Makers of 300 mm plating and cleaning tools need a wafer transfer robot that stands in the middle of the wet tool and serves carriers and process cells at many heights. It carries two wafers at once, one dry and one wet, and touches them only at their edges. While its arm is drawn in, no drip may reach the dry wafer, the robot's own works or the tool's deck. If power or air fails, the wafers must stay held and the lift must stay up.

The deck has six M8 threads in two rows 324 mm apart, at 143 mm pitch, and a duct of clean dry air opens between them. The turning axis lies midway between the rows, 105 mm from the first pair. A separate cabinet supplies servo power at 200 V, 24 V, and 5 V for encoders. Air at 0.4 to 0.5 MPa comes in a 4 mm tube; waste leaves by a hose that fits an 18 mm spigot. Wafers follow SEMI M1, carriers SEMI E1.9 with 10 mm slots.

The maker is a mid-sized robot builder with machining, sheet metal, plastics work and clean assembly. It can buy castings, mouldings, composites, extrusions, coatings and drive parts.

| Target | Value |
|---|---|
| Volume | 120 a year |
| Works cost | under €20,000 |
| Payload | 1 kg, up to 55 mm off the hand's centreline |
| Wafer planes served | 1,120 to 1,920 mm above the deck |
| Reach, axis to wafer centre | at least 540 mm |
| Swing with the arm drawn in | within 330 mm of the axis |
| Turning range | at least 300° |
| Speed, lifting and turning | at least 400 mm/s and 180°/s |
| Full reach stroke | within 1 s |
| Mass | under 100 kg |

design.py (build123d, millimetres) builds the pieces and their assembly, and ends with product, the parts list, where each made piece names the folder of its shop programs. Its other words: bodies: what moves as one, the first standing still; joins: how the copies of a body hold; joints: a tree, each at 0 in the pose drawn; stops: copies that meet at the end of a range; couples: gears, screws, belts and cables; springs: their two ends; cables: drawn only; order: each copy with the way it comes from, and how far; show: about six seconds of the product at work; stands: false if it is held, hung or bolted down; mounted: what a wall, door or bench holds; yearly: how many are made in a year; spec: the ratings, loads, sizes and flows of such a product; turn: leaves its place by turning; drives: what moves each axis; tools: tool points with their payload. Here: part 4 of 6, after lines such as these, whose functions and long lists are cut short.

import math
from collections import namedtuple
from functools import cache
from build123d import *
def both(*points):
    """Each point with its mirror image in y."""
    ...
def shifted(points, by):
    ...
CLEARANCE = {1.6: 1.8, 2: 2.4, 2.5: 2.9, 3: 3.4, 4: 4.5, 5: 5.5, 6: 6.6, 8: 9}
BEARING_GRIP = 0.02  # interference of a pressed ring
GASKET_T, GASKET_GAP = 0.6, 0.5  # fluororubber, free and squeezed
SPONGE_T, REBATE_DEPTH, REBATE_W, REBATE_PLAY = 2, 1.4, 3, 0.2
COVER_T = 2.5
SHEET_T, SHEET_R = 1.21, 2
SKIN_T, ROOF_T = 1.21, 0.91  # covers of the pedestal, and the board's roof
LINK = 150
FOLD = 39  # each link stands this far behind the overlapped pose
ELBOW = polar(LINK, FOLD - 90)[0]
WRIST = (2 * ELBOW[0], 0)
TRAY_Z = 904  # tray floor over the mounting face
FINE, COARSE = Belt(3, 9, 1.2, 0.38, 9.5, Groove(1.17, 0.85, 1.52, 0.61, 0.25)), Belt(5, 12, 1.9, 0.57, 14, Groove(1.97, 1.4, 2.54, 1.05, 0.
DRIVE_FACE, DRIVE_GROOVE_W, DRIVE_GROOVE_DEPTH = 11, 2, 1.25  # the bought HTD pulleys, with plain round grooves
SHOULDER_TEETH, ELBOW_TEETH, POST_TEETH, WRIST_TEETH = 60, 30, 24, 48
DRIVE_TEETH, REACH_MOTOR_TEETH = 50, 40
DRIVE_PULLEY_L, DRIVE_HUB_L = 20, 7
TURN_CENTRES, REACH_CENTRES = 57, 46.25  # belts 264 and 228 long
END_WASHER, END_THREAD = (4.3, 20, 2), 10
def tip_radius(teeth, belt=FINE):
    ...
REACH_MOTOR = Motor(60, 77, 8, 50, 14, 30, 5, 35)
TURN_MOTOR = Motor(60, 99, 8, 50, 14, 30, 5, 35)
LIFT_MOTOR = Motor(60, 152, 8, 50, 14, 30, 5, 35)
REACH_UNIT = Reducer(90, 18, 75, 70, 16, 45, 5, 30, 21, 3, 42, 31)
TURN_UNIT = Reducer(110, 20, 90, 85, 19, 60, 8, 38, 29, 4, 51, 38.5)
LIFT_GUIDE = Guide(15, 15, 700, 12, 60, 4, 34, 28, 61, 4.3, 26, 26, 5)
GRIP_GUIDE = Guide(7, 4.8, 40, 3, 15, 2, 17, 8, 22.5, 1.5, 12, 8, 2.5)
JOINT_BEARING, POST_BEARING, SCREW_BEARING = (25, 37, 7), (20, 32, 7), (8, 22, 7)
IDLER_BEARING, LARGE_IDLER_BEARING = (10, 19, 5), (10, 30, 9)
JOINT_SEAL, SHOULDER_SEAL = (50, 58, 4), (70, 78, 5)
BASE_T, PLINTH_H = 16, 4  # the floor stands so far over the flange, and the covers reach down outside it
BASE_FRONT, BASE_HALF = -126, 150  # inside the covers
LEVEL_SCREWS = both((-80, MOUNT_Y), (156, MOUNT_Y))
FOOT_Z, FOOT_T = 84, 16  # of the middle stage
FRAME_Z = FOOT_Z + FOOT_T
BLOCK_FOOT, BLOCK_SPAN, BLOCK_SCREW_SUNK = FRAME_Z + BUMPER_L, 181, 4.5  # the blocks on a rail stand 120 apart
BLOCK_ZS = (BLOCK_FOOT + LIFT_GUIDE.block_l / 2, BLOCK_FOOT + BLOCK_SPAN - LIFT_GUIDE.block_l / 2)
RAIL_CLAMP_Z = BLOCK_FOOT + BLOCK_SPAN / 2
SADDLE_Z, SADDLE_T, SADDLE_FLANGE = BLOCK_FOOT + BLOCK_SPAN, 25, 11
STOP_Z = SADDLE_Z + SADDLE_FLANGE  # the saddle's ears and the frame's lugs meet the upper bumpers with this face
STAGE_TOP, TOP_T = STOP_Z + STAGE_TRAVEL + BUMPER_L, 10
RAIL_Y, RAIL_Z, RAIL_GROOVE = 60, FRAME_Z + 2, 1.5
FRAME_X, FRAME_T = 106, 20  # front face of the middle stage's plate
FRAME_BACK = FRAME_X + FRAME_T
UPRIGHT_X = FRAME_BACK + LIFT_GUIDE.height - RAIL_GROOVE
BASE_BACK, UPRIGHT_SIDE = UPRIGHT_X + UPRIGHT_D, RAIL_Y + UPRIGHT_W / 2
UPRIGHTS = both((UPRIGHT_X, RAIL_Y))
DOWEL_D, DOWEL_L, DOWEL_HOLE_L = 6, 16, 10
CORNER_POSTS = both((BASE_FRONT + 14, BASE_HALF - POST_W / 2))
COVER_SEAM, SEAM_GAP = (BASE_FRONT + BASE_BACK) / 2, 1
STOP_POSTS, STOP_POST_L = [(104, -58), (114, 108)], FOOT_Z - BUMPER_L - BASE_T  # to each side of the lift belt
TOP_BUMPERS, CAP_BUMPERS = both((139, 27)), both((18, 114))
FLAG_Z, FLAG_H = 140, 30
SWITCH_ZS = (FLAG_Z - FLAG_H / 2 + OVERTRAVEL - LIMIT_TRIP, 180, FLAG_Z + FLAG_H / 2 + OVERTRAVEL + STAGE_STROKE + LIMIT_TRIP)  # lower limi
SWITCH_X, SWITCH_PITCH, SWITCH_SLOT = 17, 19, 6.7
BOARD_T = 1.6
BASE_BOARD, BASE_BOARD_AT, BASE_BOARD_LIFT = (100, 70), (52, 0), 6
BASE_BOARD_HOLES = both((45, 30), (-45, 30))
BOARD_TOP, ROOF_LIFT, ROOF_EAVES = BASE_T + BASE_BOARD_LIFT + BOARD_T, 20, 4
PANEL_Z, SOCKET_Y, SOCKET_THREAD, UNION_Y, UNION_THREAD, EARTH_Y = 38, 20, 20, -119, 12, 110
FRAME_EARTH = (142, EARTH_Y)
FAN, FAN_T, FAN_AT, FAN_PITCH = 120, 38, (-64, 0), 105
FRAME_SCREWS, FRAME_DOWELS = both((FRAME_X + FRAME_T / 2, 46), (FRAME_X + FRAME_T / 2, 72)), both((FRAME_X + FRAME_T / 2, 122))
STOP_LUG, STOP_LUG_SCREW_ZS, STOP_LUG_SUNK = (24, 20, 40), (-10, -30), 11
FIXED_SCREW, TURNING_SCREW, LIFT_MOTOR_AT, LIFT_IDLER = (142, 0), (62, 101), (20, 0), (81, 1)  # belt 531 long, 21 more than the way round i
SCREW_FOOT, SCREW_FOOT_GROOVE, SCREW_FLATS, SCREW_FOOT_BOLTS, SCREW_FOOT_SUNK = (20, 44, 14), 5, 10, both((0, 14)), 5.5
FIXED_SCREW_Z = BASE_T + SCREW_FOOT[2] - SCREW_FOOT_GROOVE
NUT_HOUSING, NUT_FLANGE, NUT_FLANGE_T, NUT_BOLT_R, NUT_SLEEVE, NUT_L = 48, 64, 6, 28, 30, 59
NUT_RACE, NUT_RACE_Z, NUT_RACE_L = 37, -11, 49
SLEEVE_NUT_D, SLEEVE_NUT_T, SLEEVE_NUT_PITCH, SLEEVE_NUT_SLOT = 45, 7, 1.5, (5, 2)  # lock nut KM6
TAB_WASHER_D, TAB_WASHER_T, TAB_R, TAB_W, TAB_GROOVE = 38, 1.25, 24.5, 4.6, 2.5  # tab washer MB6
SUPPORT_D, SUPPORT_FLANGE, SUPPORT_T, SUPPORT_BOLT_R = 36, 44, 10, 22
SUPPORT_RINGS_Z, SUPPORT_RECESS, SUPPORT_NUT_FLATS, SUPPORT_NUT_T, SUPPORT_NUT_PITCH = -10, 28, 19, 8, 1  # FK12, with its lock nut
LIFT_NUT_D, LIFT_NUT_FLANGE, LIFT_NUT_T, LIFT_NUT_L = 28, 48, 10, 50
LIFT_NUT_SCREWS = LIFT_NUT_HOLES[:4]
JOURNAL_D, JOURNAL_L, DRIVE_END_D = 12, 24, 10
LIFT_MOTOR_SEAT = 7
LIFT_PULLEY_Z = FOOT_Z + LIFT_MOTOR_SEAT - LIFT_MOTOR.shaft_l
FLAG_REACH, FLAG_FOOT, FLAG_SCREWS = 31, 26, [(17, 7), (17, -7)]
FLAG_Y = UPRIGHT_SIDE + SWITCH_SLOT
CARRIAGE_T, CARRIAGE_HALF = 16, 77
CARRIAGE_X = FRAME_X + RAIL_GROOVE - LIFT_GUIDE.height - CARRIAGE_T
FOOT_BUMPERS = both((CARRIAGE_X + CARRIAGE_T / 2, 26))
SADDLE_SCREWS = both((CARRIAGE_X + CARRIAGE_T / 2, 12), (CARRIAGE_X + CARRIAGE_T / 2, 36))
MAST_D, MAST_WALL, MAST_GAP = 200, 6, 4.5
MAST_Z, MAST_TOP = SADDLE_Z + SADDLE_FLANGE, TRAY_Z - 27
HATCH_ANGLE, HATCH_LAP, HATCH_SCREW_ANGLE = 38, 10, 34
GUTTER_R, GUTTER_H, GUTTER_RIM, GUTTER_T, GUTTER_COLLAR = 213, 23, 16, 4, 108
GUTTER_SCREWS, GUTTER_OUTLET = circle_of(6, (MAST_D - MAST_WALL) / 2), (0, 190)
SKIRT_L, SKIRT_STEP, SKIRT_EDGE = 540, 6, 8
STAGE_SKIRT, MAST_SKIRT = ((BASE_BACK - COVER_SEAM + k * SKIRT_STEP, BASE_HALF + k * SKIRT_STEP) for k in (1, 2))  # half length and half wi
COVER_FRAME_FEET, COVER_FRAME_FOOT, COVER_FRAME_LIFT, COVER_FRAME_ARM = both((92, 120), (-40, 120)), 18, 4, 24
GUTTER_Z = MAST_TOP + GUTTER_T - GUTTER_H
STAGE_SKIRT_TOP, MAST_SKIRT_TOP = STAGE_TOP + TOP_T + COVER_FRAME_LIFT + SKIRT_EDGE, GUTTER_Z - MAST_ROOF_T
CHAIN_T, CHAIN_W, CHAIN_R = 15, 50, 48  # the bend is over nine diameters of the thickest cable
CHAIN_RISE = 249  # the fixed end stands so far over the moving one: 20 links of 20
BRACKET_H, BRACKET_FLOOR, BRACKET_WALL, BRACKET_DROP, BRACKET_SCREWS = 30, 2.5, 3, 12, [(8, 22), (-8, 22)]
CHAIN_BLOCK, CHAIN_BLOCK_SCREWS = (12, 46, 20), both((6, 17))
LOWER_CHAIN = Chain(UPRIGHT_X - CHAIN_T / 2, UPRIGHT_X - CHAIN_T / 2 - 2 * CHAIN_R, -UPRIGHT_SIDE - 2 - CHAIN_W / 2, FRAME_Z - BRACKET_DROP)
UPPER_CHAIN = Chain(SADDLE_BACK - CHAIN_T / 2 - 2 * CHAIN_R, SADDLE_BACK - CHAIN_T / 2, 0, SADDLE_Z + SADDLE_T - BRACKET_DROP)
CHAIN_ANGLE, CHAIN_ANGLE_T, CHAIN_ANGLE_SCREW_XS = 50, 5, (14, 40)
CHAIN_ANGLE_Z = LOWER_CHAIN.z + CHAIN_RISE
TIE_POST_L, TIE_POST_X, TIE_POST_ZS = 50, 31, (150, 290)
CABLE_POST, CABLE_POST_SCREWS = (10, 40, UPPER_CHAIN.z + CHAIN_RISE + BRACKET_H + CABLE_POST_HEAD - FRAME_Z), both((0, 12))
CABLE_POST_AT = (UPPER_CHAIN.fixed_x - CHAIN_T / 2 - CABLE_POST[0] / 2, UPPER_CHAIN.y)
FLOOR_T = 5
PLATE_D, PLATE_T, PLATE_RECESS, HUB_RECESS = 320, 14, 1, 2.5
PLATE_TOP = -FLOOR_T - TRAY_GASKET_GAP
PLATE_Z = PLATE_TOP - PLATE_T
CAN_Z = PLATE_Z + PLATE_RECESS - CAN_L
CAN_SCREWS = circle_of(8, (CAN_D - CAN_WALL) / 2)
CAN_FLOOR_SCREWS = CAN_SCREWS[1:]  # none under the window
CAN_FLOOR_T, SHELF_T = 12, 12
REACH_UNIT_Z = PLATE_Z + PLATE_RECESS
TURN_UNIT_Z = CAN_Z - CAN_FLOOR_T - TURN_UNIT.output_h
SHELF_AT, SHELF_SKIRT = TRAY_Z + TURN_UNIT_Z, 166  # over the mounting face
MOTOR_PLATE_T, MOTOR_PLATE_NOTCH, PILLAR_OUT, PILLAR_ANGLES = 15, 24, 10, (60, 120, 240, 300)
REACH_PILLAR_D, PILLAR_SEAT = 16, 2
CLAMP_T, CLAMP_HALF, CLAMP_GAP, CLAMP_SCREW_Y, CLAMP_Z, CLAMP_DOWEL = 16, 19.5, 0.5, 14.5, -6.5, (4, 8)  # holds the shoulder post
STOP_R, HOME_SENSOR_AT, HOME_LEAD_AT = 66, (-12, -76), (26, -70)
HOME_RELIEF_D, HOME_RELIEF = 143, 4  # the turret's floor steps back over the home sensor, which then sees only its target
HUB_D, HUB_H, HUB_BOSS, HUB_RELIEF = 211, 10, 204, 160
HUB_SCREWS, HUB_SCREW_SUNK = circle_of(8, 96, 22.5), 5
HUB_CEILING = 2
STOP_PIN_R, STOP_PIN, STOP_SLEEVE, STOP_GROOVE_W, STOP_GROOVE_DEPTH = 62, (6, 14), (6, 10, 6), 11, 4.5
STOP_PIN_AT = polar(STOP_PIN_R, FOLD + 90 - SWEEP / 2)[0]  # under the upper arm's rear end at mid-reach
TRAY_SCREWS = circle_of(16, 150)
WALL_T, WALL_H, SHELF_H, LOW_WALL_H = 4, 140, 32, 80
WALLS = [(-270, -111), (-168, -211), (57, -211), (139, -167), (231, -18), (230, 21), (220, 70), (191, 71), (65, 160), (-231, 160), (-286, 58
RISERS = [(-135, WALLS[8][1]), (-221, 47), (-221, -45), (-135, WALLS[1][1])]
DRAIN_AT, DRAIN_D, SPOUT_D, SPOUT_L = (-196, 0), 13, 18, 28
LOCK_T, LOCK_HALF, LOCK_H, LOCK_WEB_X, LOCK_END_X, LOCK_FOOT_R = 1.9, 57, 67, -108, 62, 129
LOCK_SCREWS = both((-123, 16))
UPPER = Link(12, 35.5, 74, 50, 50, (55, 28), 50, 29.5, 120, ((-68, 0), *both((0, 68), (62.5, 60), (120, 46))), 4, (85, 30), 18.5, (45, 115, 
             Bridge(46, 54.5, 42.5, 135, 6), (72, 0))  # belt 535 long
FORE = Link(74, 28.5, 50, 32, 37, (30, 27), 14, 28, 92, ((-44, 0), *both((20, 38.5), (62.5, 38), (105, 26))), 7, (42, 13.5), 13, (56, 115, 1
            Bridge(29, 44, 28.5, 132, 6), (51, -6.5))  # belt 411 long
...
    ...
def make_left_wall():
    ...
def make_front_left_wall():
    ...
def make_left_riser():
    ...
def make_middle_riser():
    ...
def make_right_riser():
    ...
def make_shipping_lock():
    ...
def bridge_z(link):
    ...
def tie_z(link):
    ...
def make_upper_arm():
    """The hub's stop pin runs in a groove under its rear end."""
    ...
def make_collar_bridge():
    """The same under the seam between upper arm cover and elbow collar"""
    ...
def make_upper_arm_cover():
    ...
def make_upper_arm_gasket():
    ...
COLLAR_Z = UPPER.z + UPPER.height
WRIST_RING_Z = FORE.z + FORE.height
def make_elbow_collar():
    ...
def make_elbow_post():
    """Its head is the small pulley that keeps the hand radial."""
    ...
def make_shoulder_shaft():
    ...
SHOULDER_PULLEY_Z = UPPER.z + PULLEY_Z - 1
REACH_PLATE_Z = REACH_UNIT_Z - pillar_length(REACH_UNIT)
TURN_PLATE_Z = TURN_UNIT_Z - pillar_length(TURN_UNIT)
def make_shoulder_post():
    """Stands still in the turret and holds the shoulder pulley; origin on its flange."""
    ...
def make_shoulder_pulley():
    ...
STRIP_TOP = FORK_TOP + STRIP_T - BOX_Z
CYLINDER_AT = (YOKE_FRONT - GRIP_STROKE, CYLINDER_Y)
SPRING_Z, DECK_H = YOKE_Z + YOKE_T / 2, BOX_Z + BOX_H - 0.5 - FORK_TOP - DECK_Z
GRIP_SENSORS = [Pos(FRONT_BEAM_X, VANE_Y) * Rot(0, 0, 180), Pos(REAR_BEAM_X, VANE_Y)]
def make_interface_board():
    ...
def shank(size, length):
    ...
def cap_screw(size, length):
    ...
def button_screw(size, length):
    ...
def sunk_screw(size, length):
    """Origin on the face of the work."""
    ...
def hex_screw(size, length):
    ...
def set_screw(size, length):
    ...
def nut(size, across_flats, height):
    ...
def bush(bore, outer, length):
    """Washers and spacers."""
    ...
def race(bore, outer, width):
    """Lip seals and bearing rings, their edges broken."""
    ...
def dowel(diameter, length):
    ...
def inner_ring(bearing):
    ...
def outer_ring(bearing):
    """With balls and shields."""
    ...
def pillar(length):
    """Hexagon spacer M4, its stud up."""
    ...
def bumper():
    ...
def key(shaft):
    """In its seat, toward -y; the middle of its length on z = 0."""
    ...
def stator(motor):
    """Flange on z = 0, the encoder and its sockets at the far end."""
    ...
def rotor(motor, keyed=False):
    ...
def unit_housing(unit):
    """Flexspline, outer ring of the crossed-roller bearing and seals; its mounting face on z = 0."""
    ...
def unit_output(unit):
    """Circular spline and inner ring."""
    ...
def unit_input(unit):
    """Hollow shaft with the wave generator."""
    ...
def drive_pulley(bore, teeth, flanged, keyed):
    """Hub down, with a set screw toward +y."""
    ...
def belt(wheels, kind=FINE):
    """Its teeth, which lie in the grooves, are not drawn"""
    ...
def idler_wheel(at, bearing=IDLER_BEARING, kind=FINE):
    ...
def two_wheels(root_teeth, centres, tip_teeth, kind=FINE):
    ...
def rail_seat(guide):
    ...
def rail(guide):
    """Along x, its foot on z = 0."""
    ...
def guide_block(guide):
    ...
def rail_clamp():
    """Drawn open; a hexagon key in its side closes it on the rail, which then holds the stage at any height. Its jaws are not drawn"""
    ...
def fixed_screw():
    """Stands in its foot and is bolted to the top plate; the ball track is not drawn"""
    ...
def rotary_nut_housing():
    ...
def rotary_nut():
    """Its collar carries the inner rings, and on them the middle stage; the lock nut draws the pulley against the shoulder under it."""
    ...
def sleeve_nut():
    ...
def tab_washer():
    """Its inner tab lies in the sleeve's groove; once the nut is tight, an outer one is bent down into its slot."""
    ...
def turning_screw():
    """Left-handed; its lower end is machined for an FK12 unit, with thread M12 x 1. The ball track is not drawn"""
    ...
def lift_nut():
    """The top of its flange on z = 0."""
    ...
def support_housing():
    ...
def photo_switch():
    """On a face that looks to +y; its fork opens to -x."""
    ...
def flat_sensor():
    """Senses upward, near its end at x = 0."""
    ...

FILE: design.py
def grip_sensor():
    """Origin under its beam; the vane passes along x, and the slotted foot points to +x."""
    (thick, wide, high), (foot_l, foot_t) = GRIP_SENSOR, GRIP_SENSOR_FOOT
    with BuildPart() as sensor:
        Box(thick, wide, high, align=ABOVE)
        boss(rectangle(0, foot_l, -wide / 2, wide / 2), 0, foot_t)
        pocket(rectangle(-thick, thick, -GRIP_SENSOR_SLOT / 2, GRIP_SENSOR_SLOT / 2), high - GRIP_SENSOR_SLOT, high)
        slots(zip(*[shifted(GRIP_SENSOR_SCREWS, (side * GRIP_SENSOR_SET, 0)) for side in (-1, 1)]), CLEARANCE[2], 0, foot_t)
    return sensor.part


def cylinder_body():
    length, width, height = CYLINDER
    with BuildPart() as body:
        boss(rectangle(-length, 0, -width / 2, width / 2), 0, height)
        holes(facing(X, [(0, 0, ROD_Z)]), ROD_D + 0.1, length - 2)
        counterbored(on_top(CYLINDER_SCREWS, height), 2, height, SMALL_HEAD_SUNK)
    return body.part


def cylinder_rod():
    """Run out; its end on z = 0."""
    with BuildPart() as rod:
        boss(disc(ROD_D), -CYLINDER[0] + 3, 0)
        holes(on_top([(0, 0)]), 2, 5.5)
    return rod.part


def on_valves(points):
    """Places at (y, z) on the back of the valves."""
    return facing(X, [(VALVE[0] / 2, y, z) for y, z in points])


def valve_block():
    with BuildPart() as block:
        Box(*VALVE, align=ABOVE)
        counterbored(on_top(VALVE_SCREWS, VALVE[2]), 2, VALVE[2], SMALL_HEAD_SUNK)
        holes(on_valves([*THROTTLES, PURGE_AT]), 3, FITTING_THREAD + 1)
    return block.part


def fitting(length):
    """A throttle or nozzle; its shoulder on z = 0."""
    with BuildPart() as part:
        boss(hexagon(FITTING_FLATS), 0, 3)
        revolve(half_section([(0, length), (FITTING_FLATS - 1, length, 0.3), (FITTING_FLATS - 1, 0), (3, 0), *shank(3, FITTING_THREAD)]))
    return part.part


def grommet():
    """Closes the shoulder post round hand cable and air tube, so that the purge air stays in the arm."""
    with BuildPart() as part:
        boss(disc(SHOULDER_POST_BORE + 0.04), 0, GROMMET_L)
        boss(disc(GROMMET_RIM[0]), -GROMMET_RIM[1], 0)
        holes(on_top(both((0, GROMMET_LANE)), GROMMET_L), 4.1, GROMMET_L + GROMMET_RIM[1])
    return part.part


def chain_bracket():
    """The chain's end link, with the cables' strain relief; its floor toward +x, the chain below z = 0."""
    floor, inside = CHAIN_T / 2 - BRACKET_FLOOR, CHAIN_W / 2 - BRACKET_WALL
    with BuildPart() as bracket:
        Box(CHAIN_T, CHAIN_W, BRACKET_H, align=ABOVE)
        pocket(rectangle(-CHAIN_T, floor, -inside, inside), 0, BRACKET_H)
        countersunk(bracket_holes(), 3, BRACKET_FLOOR)
    return bracket.part


def bracket_holes():
    return facing(-X, [(CHAIN_T / 2 - BRACKET_FLOOR, y, z) for y, z in BRACKET_SCREWS])


def fan():
    with BuildPart() as frame:
        boss(rectangle(-FAN / 2, FAN / 2, -FAN / 2, FAN / 2, 4), 0, FAN_T)
        pocket(disc(FAN - 4, bore=0.45 * FAN), 0, FAN_T)
        with BuildSketch(), PolarLocations(0.35 * FAN, 7):
            Rectangle(FAN / 3.3, 3, rotation=20)
        extrude(amount=FAN_T - 3)
        drilled(on_top(FAN_HOLES, FAN_T), 4, FAN_T)
    return frame.part


def bulkhead(thread, length):
    """A panel socket or union; the panel's outside on z = 0."""
    with BuildPart() as part:
        boss(hexagon(thread + 5), 0, 4)
        boss(disc(thread + 3), 4, length)
        boss(disc(thread), -9, 0)
        holes(on_top([(0, 0)], length), thread - 4, length - 6)
    return part.part


# ======== Where things stand

TRAY = Pos(0, 0, TRAY_Z)
UPPER_ARM = TRAY * Pos(0, 0, UPPER.z) * Rot(0, 0, FOLD - 90)
FOREARM = TRAY * Pos(*ELBOW, FORE.z) * Rot(0, 0, 90 - FOLD)
LINKS = [UPPER_ARM, FOREARM]
LINK_TIPS = [link * Pos(LINK, 0, 0) for link in LINKS]
TIE_BRACKETS = [frame * Pos(*link.tie, tie_z(link)) for frame, link in zip(LINKS, (UPPER, FORE))]
HAND = TRAY * Pos(*WRIST, 0)
BOX = HAND * Pos(0, 0, BOX_Z)
ELBOW_TOP, WRIST_TOP = FOREARM * Pos(0, 0, LINK_PILOT), BOX * Pos(0, 0, TAIL_SOCKET)  # of the joint pulleys
BARREL_TOPS = [ELBOW_TOP, WRIST_TOP]
JOINT_BEARINGS = [place for tip, top in zip(LINK_TIPS, BARREL_TOPS) for place in (tip * Pos(0, 0, PULLEY_Z + PULLEY_LIP), top * Pos(0, 0, -JOINT_BEARING[2]))]
IDLERS = [*[frame * Pos(*link.idler, LINK_FLOOR) for frame, link in zip(LINKS, (UPPER, FORE))], *under([LIFT_IDLER], FOOT_Z)]
IDLER_RINGS = [[place * Pos(0, 0, IDLER_FOOT + k * bearing[2]) for k in range(2)] for place, bearing in zip(IDLERS, (LARGE_IDLER_BEARING, IDLER_BEARING, IDLER_BEARING))]
FORKS = [HAND * Pos(0, 0, level) for level in FORK_LEVELS]
DECKS = [fork * Pos(0, 0, DECK_Z + DECK_T) for fork in FORKS]  # their top faces
SPOUTS = [Pos(*GUTTER_OUTLET, GUTTER_Z), TRAY * Pos(*DRAIN_AT, -FLOOR_T)]
WINDOW_ZS = (MAST_Z + MAST_WINDOW_Z, SHELF_AT + HEAD_WINDOW_Z)
REACH_DRIVE, TURN_DRIVE = TRAY * Pos(0, 0, REACH_UNIT_Z), TRAY * Pos(0, 0, TURN_UNIT_Z)
REACH_PLATE, TURN_PLATE = TRAY * Pos(0, 0, REACH_PLATE_Z), TRAY * Pos(0, 0, TURN_PLATE_Z)
REACH_FLANGE = REACH_PLATE * Pos(REACH_CENTRES, 0, -motor_seat(REACH_MOTOR))
TURN_FLANGE = TURN_PLATE * Pos(TURN_CENTRES, 0, -motor_seat(TURN_MOTOR))
LIFT_FLANGE = Pos(*LIFT_MOTOR_AT, FOOT_Z + LIFT_MOTOR_SEAT) * Rot(0, 180, 0)
Pulley = namedtuple("Pulley", "place bore teeth flanged keyed", defaults=(DRIVE_TEETH, True, False))
DRIVE_PULLEYS = {  # those of the turn and reach motors have no flanges, and pass through the motor plates
    "Lift motor pulley": Pulley(Pos(*LIFT_MOTOR_AT, LIFT_PULLEY_Z), LIFT_MOTOR.shaft, keyed=True),
    "Nut pulley": Pulley(Pos(*FIXED_SCREW, LIFT_PULLEY_Z), NUT_SLEEVE, keyed=True),
    "Screw pulley": Pulley(Pos(*TURNING_SCREW, LIFT_PULLEY_Z), DRIVE_END_D, keyed=True),
    "Turn motor pulley": Pulley(TURN_PLATE * Pos(TURN_CENTRES, 0, 1), TURN_MOTOR.shaft, flanged=False),
    "Turn unit pulley": Pulley(TURN_PLATE * Pos(0, 0, 1), TURN_UNIT.shaft),
    "Reach motor pulley": Pulley(REACH_PLATE * Pos(REACH_CENTRES, 0, 1), REACH_MOTOR.shaft, REACH_MOTOR_TEETH, flanged=False),
    "Reach unit pulley": Pulley(REACH_PLATE * Pos(0, 0, 1), REACH_UNIT.shaft),
}
LIFT_KEYS = {"Motor key": "Lift motor pulley", "Nut key": "Nut pulley", "Screw key": "Screw pulley"}
SHAFT_ENDS = under([LIFT_MOTOR_AT, TURNING_SCREW], LIFT_PULLEY_Z)
NUT_BARS = [plate * Pos(centres, 0, 0) * Rot(0, 0, turn) for plate, centres in ((TURN_PLATE, TURN_CENTRES), (REACH_PLATE, REACH_CENTRES)) for turn in (0, 180)]
CHAIN_BLOCKS = [Pos(*LOWER_CHAIN_BLOCK, FRAME_Z), Pos(*UPPER_CHAIN_BLOCK, SADDLE_Z + SADDLE_T)]
CHAIN_ENDS = [Pos(LOWER_CHAIN.fixed_x, LOWER_CHAIN.y, CHAIN_ANGLE_Z), Pos(LOWER_CHAIN.moving_x, LOWER_CHAIN.y, LOWER_CHAIN.z),
              Pos(UPPER_CHAIN.fixed_x, UPPER_CHAIN.y, UPPER_CHAIN.z + CHAIN_RISE) * Rot(0, 0, 180), Pos(UPPER_CHAIN.moving_x, UPPER_CHAIN.y, UPPER_CHAIN.z)]
BOARD_POSTS = shifted(BASE_BOARD_HOLES, BASE_BOARD_AT)
VALVES = BOX * Pos(*VALVE_AT, TAIL_FLOOR)
BELT_RISE = DRIVE_HUB_L + 1 + (DRIVE_FACE - FINE.width) / 2
LOWER_RAIL_X, UPPER_RAIL_X = UPRIGHT_X + RAIL_GROOVE, FRAME_X + RAIL_GROOVE
INSIDE_PANEL = Pos(0, 0, -SKIN_T) * Rot(180, 0, 0)
STAGE_COVER, MAST_COVER = Pos(COVER_SEAM, 0, STAGE_SKIRT_TOP), Pos(COVER_SEAM, 0, MAST_SKIRT_TOP)
HALVES = [Rot(0, 0, 0), Rot(0, 0, 180)]


def on_rails(x, heights):
    """Upright guides that face the front."""
    return [Plane(origin=(x, side * RAIL_Y, z), x_dir=Z, z_dir=-X).location for side in (1, -1) for z in heights]


def beside_box(gap):
    """On both sides of the gripper box, so far from its wall; z out."""
    return [HAND * Pos(SIDE_X, 0, SIDE_Z + SIDE_H / 2) * Rot(0, 0, turn) * Rot(90, 0, 0) * Pos(0, 0, BOX_HALF + gap) for turn in (180, 0)]


def shutter_places():
    outside = BOX_HALF + SIDE_T - SHUTTER_PLAY / 2
    return [fork * Pos(SIDE_X, y, YOKE_Z + YOKE_T / 2) * Rot(90, 0, 0) for fork in FORKS for y in (outside, SHUTTER_T - outside)]


def at_seams(half, z):
    """Places for the H strips of a cover that is so wide inside."""
    return on_top(both((COVER_SEAM, half + SKIN_T / 2)), z)


def pulley_at(name):
    place, *sizes = DRIVE_PULLEYS[name]
    return place * drive_pulley(*sizes)


def key_at(name):
    pulley = DRIVE_PULLEYS[LIFT_KEYS[name]]
    return pulley.place * Pos(0, 0, DRIVE_PULLEY_L / 2) * key(pulley.bore)


def rail_screws(x):
    return facing(-X, [(x - rail_seat(LIFT_GUIDE), side * RAIL_Y, z) for side in (1, -1) for z in RAIL_ZS])


def pulley_screws(*names):
    return [DRIVE_PULLEYS[n].place * facing(Y, [(0, DRIVE_PULLEYS[n].bore / 2 + 5.5, DRIVE_HUB_L / 2)])[0] for n in names]


# Screws: form, size, length, the bodies that they move with (shared evenly), places.
# All are set with thread-locker, except those of covers, sensors, earth and shipping lock, and those under a lock nut.
Screws = namedtuple("Screws", "form size length bodies places")
GRIPS, LOCK_BOLTS = ["lower grip", "upper grip"], ["left lock screw", "right lock screw"]
SCREWS = {
    "Upright screw": Screws(cap_screw, 6, 20, ["base"], under(UPRIGHT_FEET, 7)),
    "Corner post screw": Screws(cap_screw, 6, 20, ["base"], under(CORNER_POSTS, 7)),
    "Stop post screw": Screws(cap_screw, 6, 20, ["base"], under(STOP_POSTS, 7)),
    "Screw foot bolt": Screws(cap_screw, 5, 16, ["base"], on_top(shifted(SCREW_FOOT_BOLTS, FIXED_SCREW), BASE_T + SCREW_FOOT[2] - SCREW_FOOT_SUNK)),
    "Levelling screw": Screws(set_screw, 8, 12, ["base"], on_top(LEVEL_SCREWS, BASE_T - PLINTH_H)),
    "Frame earth screw": Screws(cap_screw, 4, 8, ["base"], on_top([FRAME_EARTH], BASE_T + 0.5)),
    "Top plate screw": Screws(cap_screw, 6, 16, ["base"], on_top([*UPRIGHT_HEADS, *CORNER_POSTS, FIXED_SCREW], STAGE_TOP + TOP_T - 6)),
    "Lower rail screw": Screws(cap_screw, 4, 16, ["base"], rail_screws(LOWER_RAIL_X)),
    "Switch screw": Screws(cap_screw, 3, 8, ["base"], facing(Y, [(UPRIGHT_X + x, UPRIGHT_SIDE + 3, z) for x, z in SWITCH_SCREWS])),
    "Chain angle screw": Screws(button_screw, 4, 12, ["base"], facing(-Y, [(UPRIGHT_X + x, -UPRIGHT_SIDE - CHAIN_ANGLE_T, CHAIN_ANGLE_Z + BRACKET_H / 2) for x in CHAIN_ANGLE_SCREW_XS])),
    "Chain bracket screw": Screws(sunk_screw, 3, 8, ["base", "middle stage", "middle stage", "mast"], within(CHAIN_ENDS, bracket_holes())),
    "Chain block screw": Screws(cap_screw, 4, 30, ["middle stage", "mast"], within(CHAIN_BLOCKS, on_top(CHAIN_BLOCK_SCREWS, CHAIN_BLOCK[2]))),
    "Interface board screw": Screws(cap_screw, 3, 35, ["base"], on_top(BOARD_POSTS, BOARD_TOP + ROOF_LIFT + ROOF_T)),
    "Base cover screw": Screws(button_screw, 4, 6, ["base"], on_sides(BASE_HALF + SKIN_T, [*FRONT_COVER_SCREWS, *TOP_EDGE[2:]]) + on_panel(REAR_COVER_SCREWS)),
    "Fan screw": Screws(cap_screw, 4, 45, ["base"], on_top(shifted(FAN_HOLES, FAN_AT), BASE_T + FAN_T)),
    "Earth screw": Screws(button_screw, 4, 12, ["base"], on_panel([(EARTH_Y, PANEL_Z)])),
    "Rotary nut screw": Screws(cap_screw, 4, 12, ["middle stage"], on_top(shifted(NUT_SCREWS, FIXED_SCREW), FRAME_Z + NUT_FLANGE_T)),
    "Support screw": Screws(cap_screw, 4, 16, ["middle stage"], on_top(shifted(SUPPORT_SCREWS, TURNING_SCREW), FRAME_Z + SUPPORT_T)),
    "Lift motor screw": Screws(cap_screw, 5, 16, ["middle stage"], within(LIFT_FLANGE, under(motor_holes(LIFT_MOTOR), -LIFT_MOTOR.flange))),
    "Lift pulley screw": Screws(set_screw, 4, 6, ["lift rotor", "rotary nut", "turning screw"], pulley_screws("Lift motor pulley", "Nut pulley", "Screw pulley")),
    "Shaft end screw": Screws(button_screw, 4, 10, ["lift rotor", "turning screw"], within(SHAFT_ENDS, on_top([(0, 0)], END_WASHER[2]))),
    "Frame screw": Screws(cap_screw, 6, 20, ["middle stage"], under(FRAME_SCREWS, FOOT_Z + 7)),
    "Stop lug screw": Screws(cap_screw, 6, 25, ["middle stage"], facing(X, [(FRAME_BACK + STOP_LUG[0] - STOP_LUG_SUNK, y, z) for y, z in STOP_LUG_SCREWS])),
    "Cable post screw": Screws(cap_screw, 5, 20, ["middle stage"], under(shifted(CABLE_POST_SCREWS, CABLE_POST_AT), FOOT_Z + 6)),
    "Lower block screw": Screws(cap_screw, 4, 20, ["middle stage"], facing(-X, [(FRAME_X + BLOCK_SCREW_SUNK, y, z) for y, z in BLOCK_SCREWS + RAIL_CLAMP_SCREWS])),
    "Upper rail screw": Screws(cap_screw, 4, 16, ["middle stage"], rail_screws(UPPER_RAIL_X)),
    "Flag screw": Screws(button_screw, 3, 6, ["middle stage"], facing(X, [(FRAME_BACK + SHEET_T, FLAG_Y + y, FLAG_Z + z) for y, z in FLAG_SCREWS])),
    "Stage cap screw": Screws(cap_screw, 6, 16, ["middle stage"], on_top(FRAME_SCREWS, STAGE_TOP + TOP_T - 6)),
    "Cover frame screw": Screws(cap_screw, 4, 20, ["middle stage"], on_top(COVER_FRAME_FEET, STAGE_SKIRT_TOP)),
    "Stage cover screw": Screws(button_screw, 3, 8, ["middle stage"], within(STAGE_COVER, skirt_screws(STAGE_SKIRT, SKIN_T, -SKIRT_EDGE / 2))),
    "Mast cover screw": Screws(button_screw, 3, 10, ["mast"], within(MAST_COVER, skirt_screws(MAST_SKIRT, SKIN_T, -SKIRT_EDGE / 2))),
    "Gusset screw": Screws(cap_screw, 5, 20, ["mast"], facing(X, [(CARRIAGE_X + CARRIAGE_T - 6, y, BLOCK_FOOT + z) for y, z in GUSSET_BACK_SCREWS])),
    "Upper block screw": Screws(cap_screw, 4, 16, ["mast"], facing(-X, [(CARRIAGE_X + BLOCK_SCREW_SUNK, y, z) for y, z in BLOCK_SCREWS + RAIL_CLAMP_SCREWS])),
    "Saddle screw": Screws(cap_screw, 5, 30, ["mast"], on_top([*SADDLE_SCREWS, *GUSSET_TOP_SCREWS], SADDLE_Z + SADDLE_T - 6)),
    "Lift nut screw": Screws(cap_screw, 5, 16, ["mast"], under(shifted(LIFT_NUT_SCREWS, TURNING_SCREW), SADDLE_Z - LIFT_NUT_T)),
    "Mast screw": Screws(sunk_screw, 4, 12, ["mast"], [place for z in MAST_SCREW_ZS for place in around(MAST_D, z)]),
    "Hatch screw": Screws(button_screw, 3, 6, ["mast"], [place for z in WINDOW_ZS for place in hatch_screws(MAST_D + 2 * SHEET_T, z)]),
    "Gutter screw": Screws(sunk_screw, 3, 10, ["mast"], on_top(GUTTER_SCREWS, MAST_TOP + GUTTER_T)),
    "Turn unit screw": Screws(cap_screw, 4, 25, ["mast"], within(TURN_DRIVE, under(flange_holes(TURN_UNIT), -TURN_UNIT.flange_h))),
    "Turn pillar screw": Screws(cap_screw, 4, 20, ["mast"], within(TURN_PLATE, under(pillars(TURN_UNIT), -MOTOR_PLATE_T))),
    "Turn motor screw": Screws(cap_screw, 5, 25, ["mast"], within(TURN_FLANGE, under(motor_holes(TURN_MOTOR), -TURN_MOTOR.flange))),
    "Turn pulley screw": Screws(set_screw, 4, 6, ["turn rotor", "turn input"], pulley_screws("Turn motor pulley", "Turn unit pulley")),
    "Sleeve screw": Screws(set_screw, 5, 10, ["mast"], within(TURN_PLATE, facing(-X, [(SLEEVE_SCREW_X, 0, -MOTOR_PLATE_T / 2)]))),
    "Home sensor screw": Screws(cap_screw, 2, 8, ["mast"], within(TURN_DRIVE, on_top(shifted([HOME_SENSOR_AT], (SENSOR_HOLE, 0)), SHELF_T + SENSOR[2] - SMALL_HEAD_SUNK))),
    "Stop screw": Screws(cap_screw, 6, 10, ["mast", "turret"], within(TURN_DRIVE, on_top([(STOP_R, 0)], SHELF_T) + under([(-STOP_R, 0)], TURN_UNIT.output_h))),
    "Home target": Screws(set_screw, 8, 12, ["turret"], within(TURN_DRIVE, on_top([HOME_TARGET], SHELF_T + SENSOR[2] + SENSOR_GAP + 12))),
    "Turret screw": Screws(cap_screw, 4, 16, ["turret"], within(TRAY, on_top(output_holes(TURN_UNIT), CAN_Z - 3))),
    "Can screw": Screws(sunk_screw, 3, 12, ["turret"], within(TRAY, under(CAN_FLOOR_SCREWS, CAN_Z - CAN_FLOOR_T + HOME_RELIEF))),
    "Turn plate screw": Screws(sunk_screw, 3, 16, ["turret"], within(TRAY, on_top(CAN_SCREWS, PLATE_TOP - HUB_RECESS))),
    "Reach unit screw": Screws(cap_screw, 3, 25, ["turret"], within(REACH_DRIVE, under(flange_holes(REACH_UNIT), -REACH_UNIT.flange_h))),
    "Reach pillar screw": Screws(cap_screw, 5, 70, ["turret"], within(REACH_PLATE, under(pillars(REACH_UNIT), -MOTOR_PLATE_T))),
    "Reach motor screw": Screws(cap_screw, 5, 25, ["turret"], within(REACH_FLANGE, under(motor_holes(REACH_MOTOR), -REACH_MOTOR.flange))),
    "Reach pulley screw": Screws(set_screw, 4, 6, ["reach rotor", "reach input"], pulley_screws("Reach motor pulley", "Reach unit pulley")),
    "Shoulder post screw": Screws(cap_screw, 5, 25, ["turret"], within(REACH_PLATE, facing(-X, CLAMP_SCREWS))),
    "Hub screw": Screws(cap_screw, 5, 20, ["turret"], within(TRAY, on_top(HUB_SCREWS, HUB_H - HUB_SCREW_SUNK))),
    "Tray screw": Screws(cap_screw, 4, 12, ["turret"], within(TRAY, on_top(TRAY_SCREWS))),
    "Lock screw": Screws(cap_screw, 4, 12, LOCK_BOLTS, within(TRAY, on_top(LOCK_SCREWS, LOCK_T))),
    "Shoulder pulley screw": Screws(sunk_screw, 4, 10, ["turret"], within(TRAY, on_top(POST_SCREWS, SHOULDER_PULLEY_Z + SHOULDER_PULLEY_WEB))),
    "Shoulder screw": Screws(sunk_screw, 3, 25, ["upper arm"], within(UPPER_ARM, on_top(output_holes(REACH_UNIT), LINK_FLOOR))),
    "Post screw": Screws(sunk_screw, 4, 10, ["upper arm", "forearm"], within(LINK_TIPS, under(POST_SCREWS))),
    "Idler screw": Screws(button_screw, 4, IDLER_SCREW_L, ["forearm", "middle stage"], within(IDLERS[1:], on_top([(IDLER_THROW, 0)], IDLER_SCREW_L - IDLER_THREAD))),
    "Large idler screw": Screws(button_screw, 4, LARGE_IDLER_SCREW_L, ["upper arm"], within(IDLERS[0], on_top([(IDLER_THROW, 0)], LARGE_IDLER_SCREW_L - IDLER_THREAD))),
    "Tie bracket screw": Screws(cap_screw, 3, 5, ["upper arm", "forearm"], within(TIE_BRACKETS, on_top([(0, 0)], SHEET_T))),
    "Nut lock screw": Screws(set_screw, 3, 3, ["upper arm", "forearm"], within(BARREL_TOPS, facing(-X, [(-JOINT_BEARING[0] / 2 - 3, 0, NUT_LOCK_Z)]))),
    "Upper arm cover screw": Screws(sunk_screw, 3, 8, ["upper arm"], within(UPPER_ARM, on_top(UPPER.cover_screws, UPPER.height + COVER_T))),
    "Forearm cover screw": Screws(sunk_screw, 3, 8, ["forearm"], within(FOREARM, on_top(FORE.cover_screws, FORE.height + COVER_T))),

    "Collar screw": Screws(sunk_screw, 4, 35, ["upper arm"], within(LINK_TIPS[0], on_top(COLLAR_SCREWS, COLLAR_TOP + BRIGHT_RING_T - UPPER.z))),
    "Bridge screw": Screws(sunk_screw, 3, 10, ["upper arm"], within(UPPER_ARM, on_top(BRIDGE_SCREWS, UPPER.height - REBATE_DEPTH))),
    "Elbow screw": Screws(button_screw, 3, 10, ["forearm"], within(FOREARM, on_top(BARREL_SCREWS, LINK_FLOOR))),
    "Wrist ring screw": Screws(sunk_screw, 3, 10, ["forearm"], within(LINK_TIPS[1], on_top(WRIST_RING_SCREWS, WRIST_RING_Z + WRIST_RING_T - FORE.z))),
    "Wrist screw": Screws(button_screw, 3, 8, ["hand"], within(BOX, on_top(BARREL_SCREWS, TAIL_FLOOR))),
    "Lid screw": Screws(sunk_screw, 3, 8, ["hand"], within(BOX, on_top(LID_SCREWS, BOX_H + COVER_T))),
    "Tail screw": Screws(hex_screw, 3, 8, ["hand"], within(BOX, on_top(TAIL_SCREWS, TAIL_H + GASKET_GAP + COVER_T))),
    "Root screw": Screws(sunk_screw, 3, 40, ["hand"], within(BOX, on_top(ROOT_SCREWS, STRIP_TOP))),
    "Lower jack screw": Screws(set_screw, 3, 10, ["hand"], within(FORKS[0], under(LOWER_JACKS, -FORK_T - 10))),
    "Upper jack screw": Screws(set_screw, 3, 6, ["hand"], within(FORKS[1], on_top(UPPER_JACKS, 6 - FORK_T - JACK_GAP))),
    "Pad screw": Screws(sunk_screw, PAD_SCREW_D, 6, ["hand"], within(FORKS, under(both(PAD_SCREW), -FORK_T))),
    "Hook screw": Screws(sunk_screw, PAD_SCREW_D, 5, ["hand"], within(FORKS, under(both(HOOK_SCREW), -FORK_T))),
    "Side screw": Screws(button_screw, 3, 10, ["hand"], within(HAND, on_sides(BOX_HALF + SIDE_T + SHEET_T, shifted(SIDE_SCREWS, (0, SIDE_Z))))),
    "Deck screw": Screws(sunk_screw, 3, 40, ["hand"], within(FORKS[1], on_top(DECK_SCREWS, DECK_Z + DECK_H))),
    "Grip rail screw": Screws(cap_screw, 2, 5, ["hand"], within(DECKS, on_top([(GRIP_RAIL_X + x, 0) for x in rail_holes(GRIP_GUIDE)], rail_seat(GRIP_GUIDE)))),
    "Cylinder screw": Screws(cap_screw, 2, 12, ["hand"], within(DECKS, on_top(shifted(CYLINDER_SCREWS, CYLINDER_AT), CYLINDER[2] - SMALL_HEAD_SUNK))),
    "Grip sensor screw": Screws(cap_screw, 2, 4, ["hand"], within(DECKS, within(GRIP_SENSORS, on_top(GRIP_SENSOR_SCREWS, GRIP_SENSOR_FOOT[1])))),
    "Valve screw": Screws(cap_screw, 2, 16, ["hand"], within(BOX, on_top(shifted(VALVE_SCREWS, VALVE_AT), TAIL_FLOOR + VALVE[2] - SMALL_HEAD_SUNK))),
    "Hand board screw": Screws(cap_screw, 2, 8, ["hand"], within(BOX, on_top(shifted(HAND_BOARD_HOLES, HAND_BOARD_AT), TAIL_FLOOR + HAND_BOARD_LIFT + BOARD_T))),
    "Yoke screw": Screws(sunk_screw, 2, 5, GRIPS, within(FORKS, on_top(shifted(block_holes(GRIP_GUIDE), (YOKE_X, 0)), YOKE_Z + YOKE_T))),
    "Rod screw": Screws(cap_screw, 2, 8, GRIPS, within(DECKS, facing(X, [(YOKE_FRONT + YOKE_LUG[0], CYLINDER_Y, ROD_Z)]))),
    "Block screw": Screws(cap_screw, 2, 5, GRIPS, within(FORKS, under(both(*YOKE_END_SCREWS), BLOCK_Z))),
    "Lever screw": Screws(cap_screw, 2.5, 8, GRIPS, within(FORKS, on_top(both(*LEVER_SCREWS), BLOCK_Z + BLOCK_H + 0.5))),
    "Pusher screw": Screws(cap_screw, 2, 5, GRIPS, within(FORKS, under(both(*PUSHER_SCREWS), PUSHER_Z))),
    "Adjuster": Screws(set_screw, 2, ADJUSTER_L, GRIPS, within(FORKS, facing(X, both((LEVER_END + ADJUSTER_L, ADJUSTER_Y, LEVER_Z + LEVER_T / 2))))),
}


def screws(name):
    row = SCREWS[name]
    return copies_at(row.places, row.form(row.size, row.length))


def copies_at(places, shape):
    return [place * shape for place in places]


if __name__ == "__main__":
    drive_r = tip_radius(DRIVE_TEETH)
    lift_belt = belt([(*LIFT_MOTOR_AT, drive_r), idler_wheel(LIFT_IDLER), (*FIXED_SCREW, drive_r), (*TURNING_SCREW, drive_r)])
    upper_belt = belt([*two_wheels(SHOULDER_TEETH, LINK, ELBOW_TEETH, COARSE), idler_wheel(UPPER.idler, LARGE_IDLER_BEARING, COARSE)], COARSE)
    fore_belt = belt([*two_wheels(POST_TEETH, LINK, WRIST_TEETH), idler_wheel(FORE.idler)])
    lift_rail, lift_block, rail_middle = rail(LIFT_GUIDE), guide_block(LIFT_GUIDE), [RAIL_Z + LIFT_GUIDE.length / 2]
    assembly = Compound(children=[
        Pos(0, 0, 0) * make_base_plate(),  # Base plate-1
        *copies_at(on_top(UPRIGHT_DOWELS, BASE_T - DOWEL_L / 2) + on_top(TOP_DOWELS, STAGE_TOP + TOP_T - DOWEL_L), dowel(DOWEL_D, DOWEL_L)),  # Upright dowel
        *copies_at(on_top(UPRIGHTS, BASE_T), make_upright()),  # Upright
        *copies_at([Pos(x, y, BASE_T) * Rot(0, 0, 180 * (y < 0)) for x, y in CORNER_POSTS], make_corner_post()),  # Corner post
        Pos(0, 0, STAGE_TOP) * make_top_plate(),  # Top plate-1
        Pos(0, 0, COVER_Z) * make_front_cover(),  # Front cover-1
        Pos(0, 0, COVER_Z) * make_rear_cover(),  # Rear cover-1
        *copies_at(at_seams(BASE_HALF, BASE_T), make_base_seam_strip()),  # Base seam strip
        *copies_at(on_rails(LOWER_RAIL_X, rail_middle), lift_rail),  # Lower rail
        *copies_at(on_top(STOP_POSTS, BASE_T), make_stop_post()),  # Stop post
        *copies_at(on_top(STOP_POSTS, BASE_T + STOP_POST_L) + under(TOP_BUMPERS, STAGE_TOP), bumper()),  # Base bumper
        Pos(*FIXED_SCREW, BASE_T) * make_screw_foot(),  # Screw foot-1
        Pos(*FIXED_SCREW, FIXED_SCREW_Z) * fixed_screw(),  # Fixed ball screw-1
        *copies_at([Pos(UPRIGHT_X + SWITCH_X, UPRIGHT_SIDE, z) for z in SWITCH_ZS], photo_switch()),  # Lift switch
        *copies_at(on_top(BOARD_POSTS, BASE_T), bush(3.2, 6, BASE_BOARD_LIFT)),  # Interface board spacer
        Pos(*BASE_BOARD_AT, BASE_T + BASE_BOARD_LIFT) * make_interface_board(),  # Interface board-1
        *copies_at(on_top(BOARD_POSTS, BOARD_TOP), bush(3.2, 6, ROOF_LIFT)),  # Roof spacer
        Pos(*BASE_BOARD_AT, BOARD_TOP + ROOF_LIFT) * make_board_roof(),  # Board roof-1
        *copies_at(facing(Y, [(UPRIGHT_X + TIE_POST_X, -UPRIGHT_SIDE, z) for z in TIE_POST_ZS]), pillar(TIE_POST_L)),  # Tie post
        Pos(UPRIGHT_X, -UPRIGHT_SIDE, CHAIN_ANGLE_Z) * Rot(0, 0, -90) * make_chain_angle(),  # Chain angle-1
        *copies_at(CHAIN_ENDS, chain_bracket()),  # Chain bracket
        *copies_at(CHAIN_BLOCKS, make_chain_block()),  # Chain block
        on_panel(SOCKETS)[0] * bulkhead(SOCKET_THREAD, 24),  # Power socket-1
        on_panel(SOCKETS)[1] * bulkhead(SOCKET_THREAD, 24),  # Signal socket-1
        *copies_at(within(on_panel(SOCKETS), [INSIDE_PANEL]), nut(SOCKET_THREAD, 24, 3)),  # Socket nut
        on_panel([(UNION_Y, PANEL_Z)])[0] * bulkhead(UNION_THREAD, 14),  # Air union-1
        on_panel([(UNION_Y, PANEL_Z)])[0] * INSIDE_PANEL * nut(UNION_THREAD, 14, 3),  # Union nut-1
        *copies_at([on_panel([(EARTH_Y, PANEL_Z)])[0] * INSIDE_PANEL, Pos(*FRAME_EARTH, BASE_T)], bush(4.3, 8, 0.5)),  # Earth washer
        on_panel([(EARTH_Y, PANEL_Z)])[0] * INSIDE_PANEL * Pos(0, 0, 0.5) * nut(4, 7, 3.2),  # Earth nut-1
        Pos(*FAN_AT, BASE_T) * fan(),  # Fan-1

        Pos(0, 0, FOOT_Z) * make_stage_foot(),  # Stage foot-1
        Pos(FRAME_X, 0, FRAME_Z) * make_stage_frame(),  # Stage frame-1
        Pos(0, 0, STAGE_TOP) * make_stage_cap(),  # Stage cap-1
        *copies_at(on_top(FRAME_DOWELS, FRAME_Z - DOWEL_L / 2) + on_top(FRAME_DOWELS, STAGE_TOP - DOWEL_L / 2), dowel(DOWEL_D, DOWEL_L)),  # Frame dowel
        *copies_at([Pos(FRAME_BACK, y, STOP_Z) for _, y in TOP_BUMPERS], make_stop_lug()),  # Stop lug
        Pos(0, 0, STAGE_TOP + TOP_T) * make_cover_frame(),  # Cover frame-1
        *copies_at(within(STAGE_COVER, HALVES), make_stage_cover()),  # Stage cover
        *copies_at(at_seams(STAGE_SKIRT[1], STAGE_SKIRT_TOP - SKIRT_L) + at_seams(MAST_SKIRT[1], MAST_SKIRT_TOP - SKIRT_L), make_seam_strip()),  # Seam strip
        Pos(FRAME_BACK, FLAG_Y - SHEET_T / 2, FLAG_Z) * make_switch_flag(),  # Switch flag-1
        *copies_at(on_rails(LOWER_RAIL_X, BLOCK_ZS), lift_block),  # Lower block
        *copies_at([on_rails(x, [RAIL_CLAMP_Z])[0] for x in (LOWER_RAIL_X, UPPER_RAIL_X)], rail_clamp()),  # Rail clamp
        *copies_at(on_rails(UPPER_RAIL_X, rail_middle), lift_rail),  # Upper rail
        *copies_at(on_top(FOOT_BUMPERS, FRAME_Z) + under(CAP_BUMPERS, STAGE_TOP), bumper()),  # Stage bumper
        Pos(*CABLE_POST_AT, FRAME_Z) * make_cable_post(),  # Cable post-1
        Pos(*FIXED_SCREW, FRAME_Z) * rotary_nut_housing(),  # Rotary nut housing-1
        Pos(*FIXED_SCREW, FRAME_Z + NUT_RACE_Z) * race(NUT_SLEEVE - BEARING_GRIP, NUT_RACE, NUT_RACE_L),  # Rotary nut inner rings-1
        Pos(*FIXED_SCREW, FRAME_Z) * rotary_nut(),  # Rotary nut-1
        Pos(*TURNING_SCREW, FRAME_Z) * support_housing(),  # Support housing-1
        Pos(*TURNING_SCREW, FRAME_Z + SUPPORT_RINGS_Z) * bush(JOURNAL_D, 20, JOURNAL_L),  # Support inner rings-1
        Pos(*TURNING_SCREW, FRAME_Z + SUPPORT_RINGS_Z - SUPPORT_NUT_T) * nut(JOURNAL_D, SUPPORT_NUT_FLATS, SUPPORT_NUT_T),  # Support nut-1
        Pos(*TURNING_SCREW, FRAME_Z) * turning_screw(),  # Turning ball screw-1
        Pos(*TURNING_SCREW, STAGE_TOP) * inner_ring(SCREW_BEARING),  # Screw bearing inner-1
        Pos(*TURNING_SCREW, STAGE_TOP) * outer_ring(SCREW_BEARING),  # Screw bearing outer-1
        LIFT_FLANGE * stator(LIFT_MOTOR),  # Lift motor-1
        LIFT_FLANGE * rotor(LIFT_MOTOR, keyed=True),  # Lift rotor-1
        pulley_at("Lift motor pulley"),  # Lift motor pulley-1
        pulley_at("Nut pulley"),  # Nut pulley-1
        pulley_at("Screw pulley"),  # Screw pulley-1
        key_at("Motor key"),  # Motor key-1
        key_at("Nut key"),  # Nut key-1
        key_at("Screw key"),  # Screw key-1
        *copies_at(SHAFT_ENDS, bush(*END_WASHER)),  # Shaft end washer
        Pos(*FIXED_SCREW, LIFT_PULLEY_Z - TAB_WASHER_T) * tab_washer(),  # Tab washer-1
        Pos(*FIXED_SCREW, LIFT_PULLEY_Z - TAB_WASHER_T - SLEEVE_NUT_T) * sleeve_nut(),  # Sleeve nut-1
        Pos(0, 0, LIFT_PULLEY_Z + BELT_RISE) * lift_belt,  # Lift belt-1

        *copies_at(on_rails(UPPER_RAIL_X, BLOCK_ZS), lift_block),  # Upper block
        Pos(CARRIAGE_X, 0, BLOCK_FOOT) * make_carriage_plate(),  # Carriage plate-1
        *copies_at(on_top(both((CARRIAGE_X, RAIL_Y)), BLOCK_FOOT), make_gusset()),  # Gusset
        Pos(0, 0, SADDLE_Z) * make_saddle(),  # Saddle-1
        Pos(*TURNING_SCREW, SADDLE_Z) * lift_nut(),  # Lift nut-1
        Pos(0, 0, MAST_Z) * make_mast(),  # Mast-1
        Pos(0, 0, SHELF_AT) * make_mast_head(),  # Mast head-1
        *copies_at([Pos(0, 0, z - HATCH_LAP) for z in WINDOW_ZS], make_hatch()),  # Hatch
        Pos(0, 0, GUTTER_Z) * make_gutter(),  # Gutter-1
        Pos(0, 0, MAST_SKIRT_TOP) * make_mast_roof(),  # Mast roof-1
        *copies_at(within(MAST_COVER, HALVES), make_mast_cover()),  # Mast cover
        *copies_at(SPOUTS, make_spout()),  # Spout
        TURN_DRIVE * make_turn_shelf(),  # Turn shelf-1
        TURN_DRIVE * Pos(*HOME_SENSOR_AT, SHELF_T) * flat_sensor(),  # Home sensor-1
        TURN_DRIVE * unit_housing(TURN_UNIT),  # Turn unit housing-1
        TURN_DRIVE * unit_output(TURN_UNIT),  # Turn unit output-1
        TURN_DRIVE * unit_input(TURN_UNIT),  # Turn unit input-1
        *copies_at(within(TURN_DRIVE, on_top(pillars(TURN_UNIT))), pillar(pillar_length(TURN_UNIT))),  # Turn pillar
        TURN_PLATE * make_turn_motor_plate(),  # Turn motor plate-1
        TURN_PLATE * Pos(0, 0, -MOTOR_PLATE_T) * make_cable_sleeve(),  # Cable sleeve-1
        TURN_FLANGE * stator(TURN_MOTOR),  # Turn motor-1
        TURN_FLANGE * rotor(TURN_MOTOR),  # Turn rotor-1
        *copies_at(NUT_BARS, make_nut_bar()),  # Nut bar
        pulley_at("Turn motor pulley"),  # Turn motor pulley-1
        pulley_at("Turn unit pulley"),  # Turn unit pulley-1
        TURN_PLATE * Pos(0, 0, 1 + BELT_RISE) * belt(two_wheels(DRIVE_TEETH, TURN_CENTRES, DRIVE_TEETH)),  # Turn belt-1

        TRAY * Pos(0, 0, CAN_Z - CAN_FLOOR_T) * make_turret_floor(),  # Turret floor-1
        TRAY * Pos(0, 0, CAN_Z) * make_turret_can(),  # Turret can-1
        TRAY * Pos(0, 0, PLATE_Z) * make_turn_plate(),  # Turn plate-1
        REACH_DRIVE * unit_housing(REACH_UNIT),  # Reach unit housing-1
        REACH_DRIVE * Rot(0, 0, FOLD - 90) * unit_output(REACH_UNIT),  # Reach unit output-1
        REACH_DRIVE * unit_input(REACH_UNIT),  # Reach unit input-1
        *copies_at(within(REACH_PLATE, on_top(pillars(REACH_UNIT), -PILLAR_SEAT)), make_reach_pillar()),  # Reach pillar
        REACH_PLATE * make_reach_motor_plate(),  # Reach motor plate-1
        REACH_PLATE * make_post_clamp(),  # Post clamp-1
        REACH_PLATE * facing(X, [(0.5 - CLAMP_T, 0, CLAMP_Z)])[0] * dowel(*CLAMP_DOWEL),  # Clamp dowel-1
        REACH_PLATE * Pos(0, 0, -MOTOR_PLATE_T) * grommet(),  # Grommet-1
        REACH_FLANGE * stator(REACH_MOTOR),  # Reach motor-1
        REACH_FLANGE * rotor(REACH_MOTOR),  # Reach rotor-1
        pulley_at("Reach motor pulley"),  # Reach motor pulley-1
        pulley_at("Reach unit pulley"),  # Reach unit pulley-1
        REACH_PLATE * Pos(0, 0, 1 + BELT_RISE) * belt(two_wheels(DRIVE_TEETH, REACH_CENTRES, REACH_MOTOR_TEETH)),  # Reach belt-1
        TRAY * Pos(0, 0, PLATE_TOP) * make_tray_gasket(),  # Tray gasket-1
        TRAY * Pos(0, 0, PLATE_TOP - HUB_RECESS) * make_hub_gasket(),  # Hub gasket-1
        TRAY * make_hub(),  # Hub-1
        TRAY * Pos(*STOP_PIN_AT, HUB_CEILING) * dowel(*STOP_PIN),  # Stop pin-1
        TRAY * Pos(*STOP_PIN_AT, HUB_H) * bush(*STOP_SLEEVE),  # Stop sleeve-1
        TRAY * Pos(0, 0, HUB_H - SHOULDER_SEAL[2]) * race(*SHOULDER_SEAL),  # Shoulder seal-1
        TRAY * Pos(0, 0, -FLOOR_T) * make_white_ring(),  # White ring-1
        TRAY * Pos(0, 0, -FLOOR_T) * make_tray_floor(),  # Tray floor-1
        TRAY * Pos(0, 0, SHELF_Z) * make_tray_shelf(),  # Tray shelf-1
        TRAY * Pos(0, 0, SHELF_H) * make_tray_lip(),  # Tray lip-1
        TRAY * panel_place(WALLS, 0) * make_front_right_wall(),  # Front right wall-1
        TRAY * panel_place(WALLS, 1) * make_right_wall(),  # Right wall-1
        TRAY * panel_place(WALLS, 2) * make_elbow_wall(),  # Elbow wall-1
        TRAY * panel_place(WALLS, 3) * make_forearm_wall(),  # Forearm wall-1
        TRAY * panel_place(WALLS, 4) * make_tail_wall(),  # Tail wall-1
        TRAY * panel_place(WALLS, 5) * make_rear_wall(),  # Rear wall-1
        TRAY * panel_place(WALLS, 6) * make_return_wall(),  # Return wall-1
        TRAY * panel_place(WALLS, 7) * make_rear_left_wall(),  # Rear left wall-1
        TRAY * panel_place(WALLS, 8) * make_left_wall(),  # Left wall-1
        TRAY * panel_place(WALLS, 9) * make_front_left_wall(),  # Front left wall-1
        TRAY * panel_place(RISERS, 0) * make_left_riser(),  # Left riser-1
        TRAY * panel_place(RISERS, 1) * make_middle_riser(),  # Middle riser-1
        TRAY * panel_place(RISERS, 2) * make_right_riser(),  # Right riser-1
        TRAY * make_shipping_lock(),  # Shipping lock-1

        TRAY * Pos(0, 0, SHAFT_Z) * Rot(0, 0, FOLD - 90) * make_shoulder_shaft(),  # Shoulder shaft-1
        TRAY * Pos(0, 0, SHAFT_Z + SHAFT_L - POST_BEARING[2]) * inner_ring(POST_BEARING),  # Post bearing inner-1
        TRAY * Pos(0, 0, SHAFT_Z + SHAFT_L - POST_BEARING[2]) * outer_ring(POST_BEARING),  # Post bearing outer-1
        TRAY * Pos(0, 0, SHOULDER_PULLEY_Z) * make_shoulder_post(),  # Shoulder post-1
        TRAY * Pos(*POST_DOWEL, SHOULDER_PULLEY_Z - 4) * dowel(3, 8),  # Shoulder dowel-1
        TRAY * Pos(0, 0, SHOULDER_PULLEY_Z) * make_shoulder_pulley(),  # Shoulder pulley-1
        UPPER_ARM * make_upper_arm(),  # Upper arm-1
        UPPER_ARM * Pos(0, 0, PULLEY_Z + (COARSE.face - COARSE.width) / 2) * upper_belt,  # Upper arm belt-1
        UPPER_ARM * Pos(0, 0, bridge_z(UPPER)) * make_collar_bridge(),  # Collar bridge-1
        UPPER_ARM * Pos(0, 0, UPPER.height - REBATE_DEPTH) * make_upper_arm_gasket(),  # Upper arm gasket-1
        UPPER_ARM * Pos(0, 0, UPPER.height) * make_upper_arm_cover(),  # Upper arm cover-1
        LINK_TIPS[0] * Pos(0, 0, POST_Z) * make_elbow_post(),  # Elbow post-1
        LINK_TIPS[0] * Pos(0, 0, COLLAR_Z - UPPER.z) * make_elbow_collar(),  # Elbow collar-1
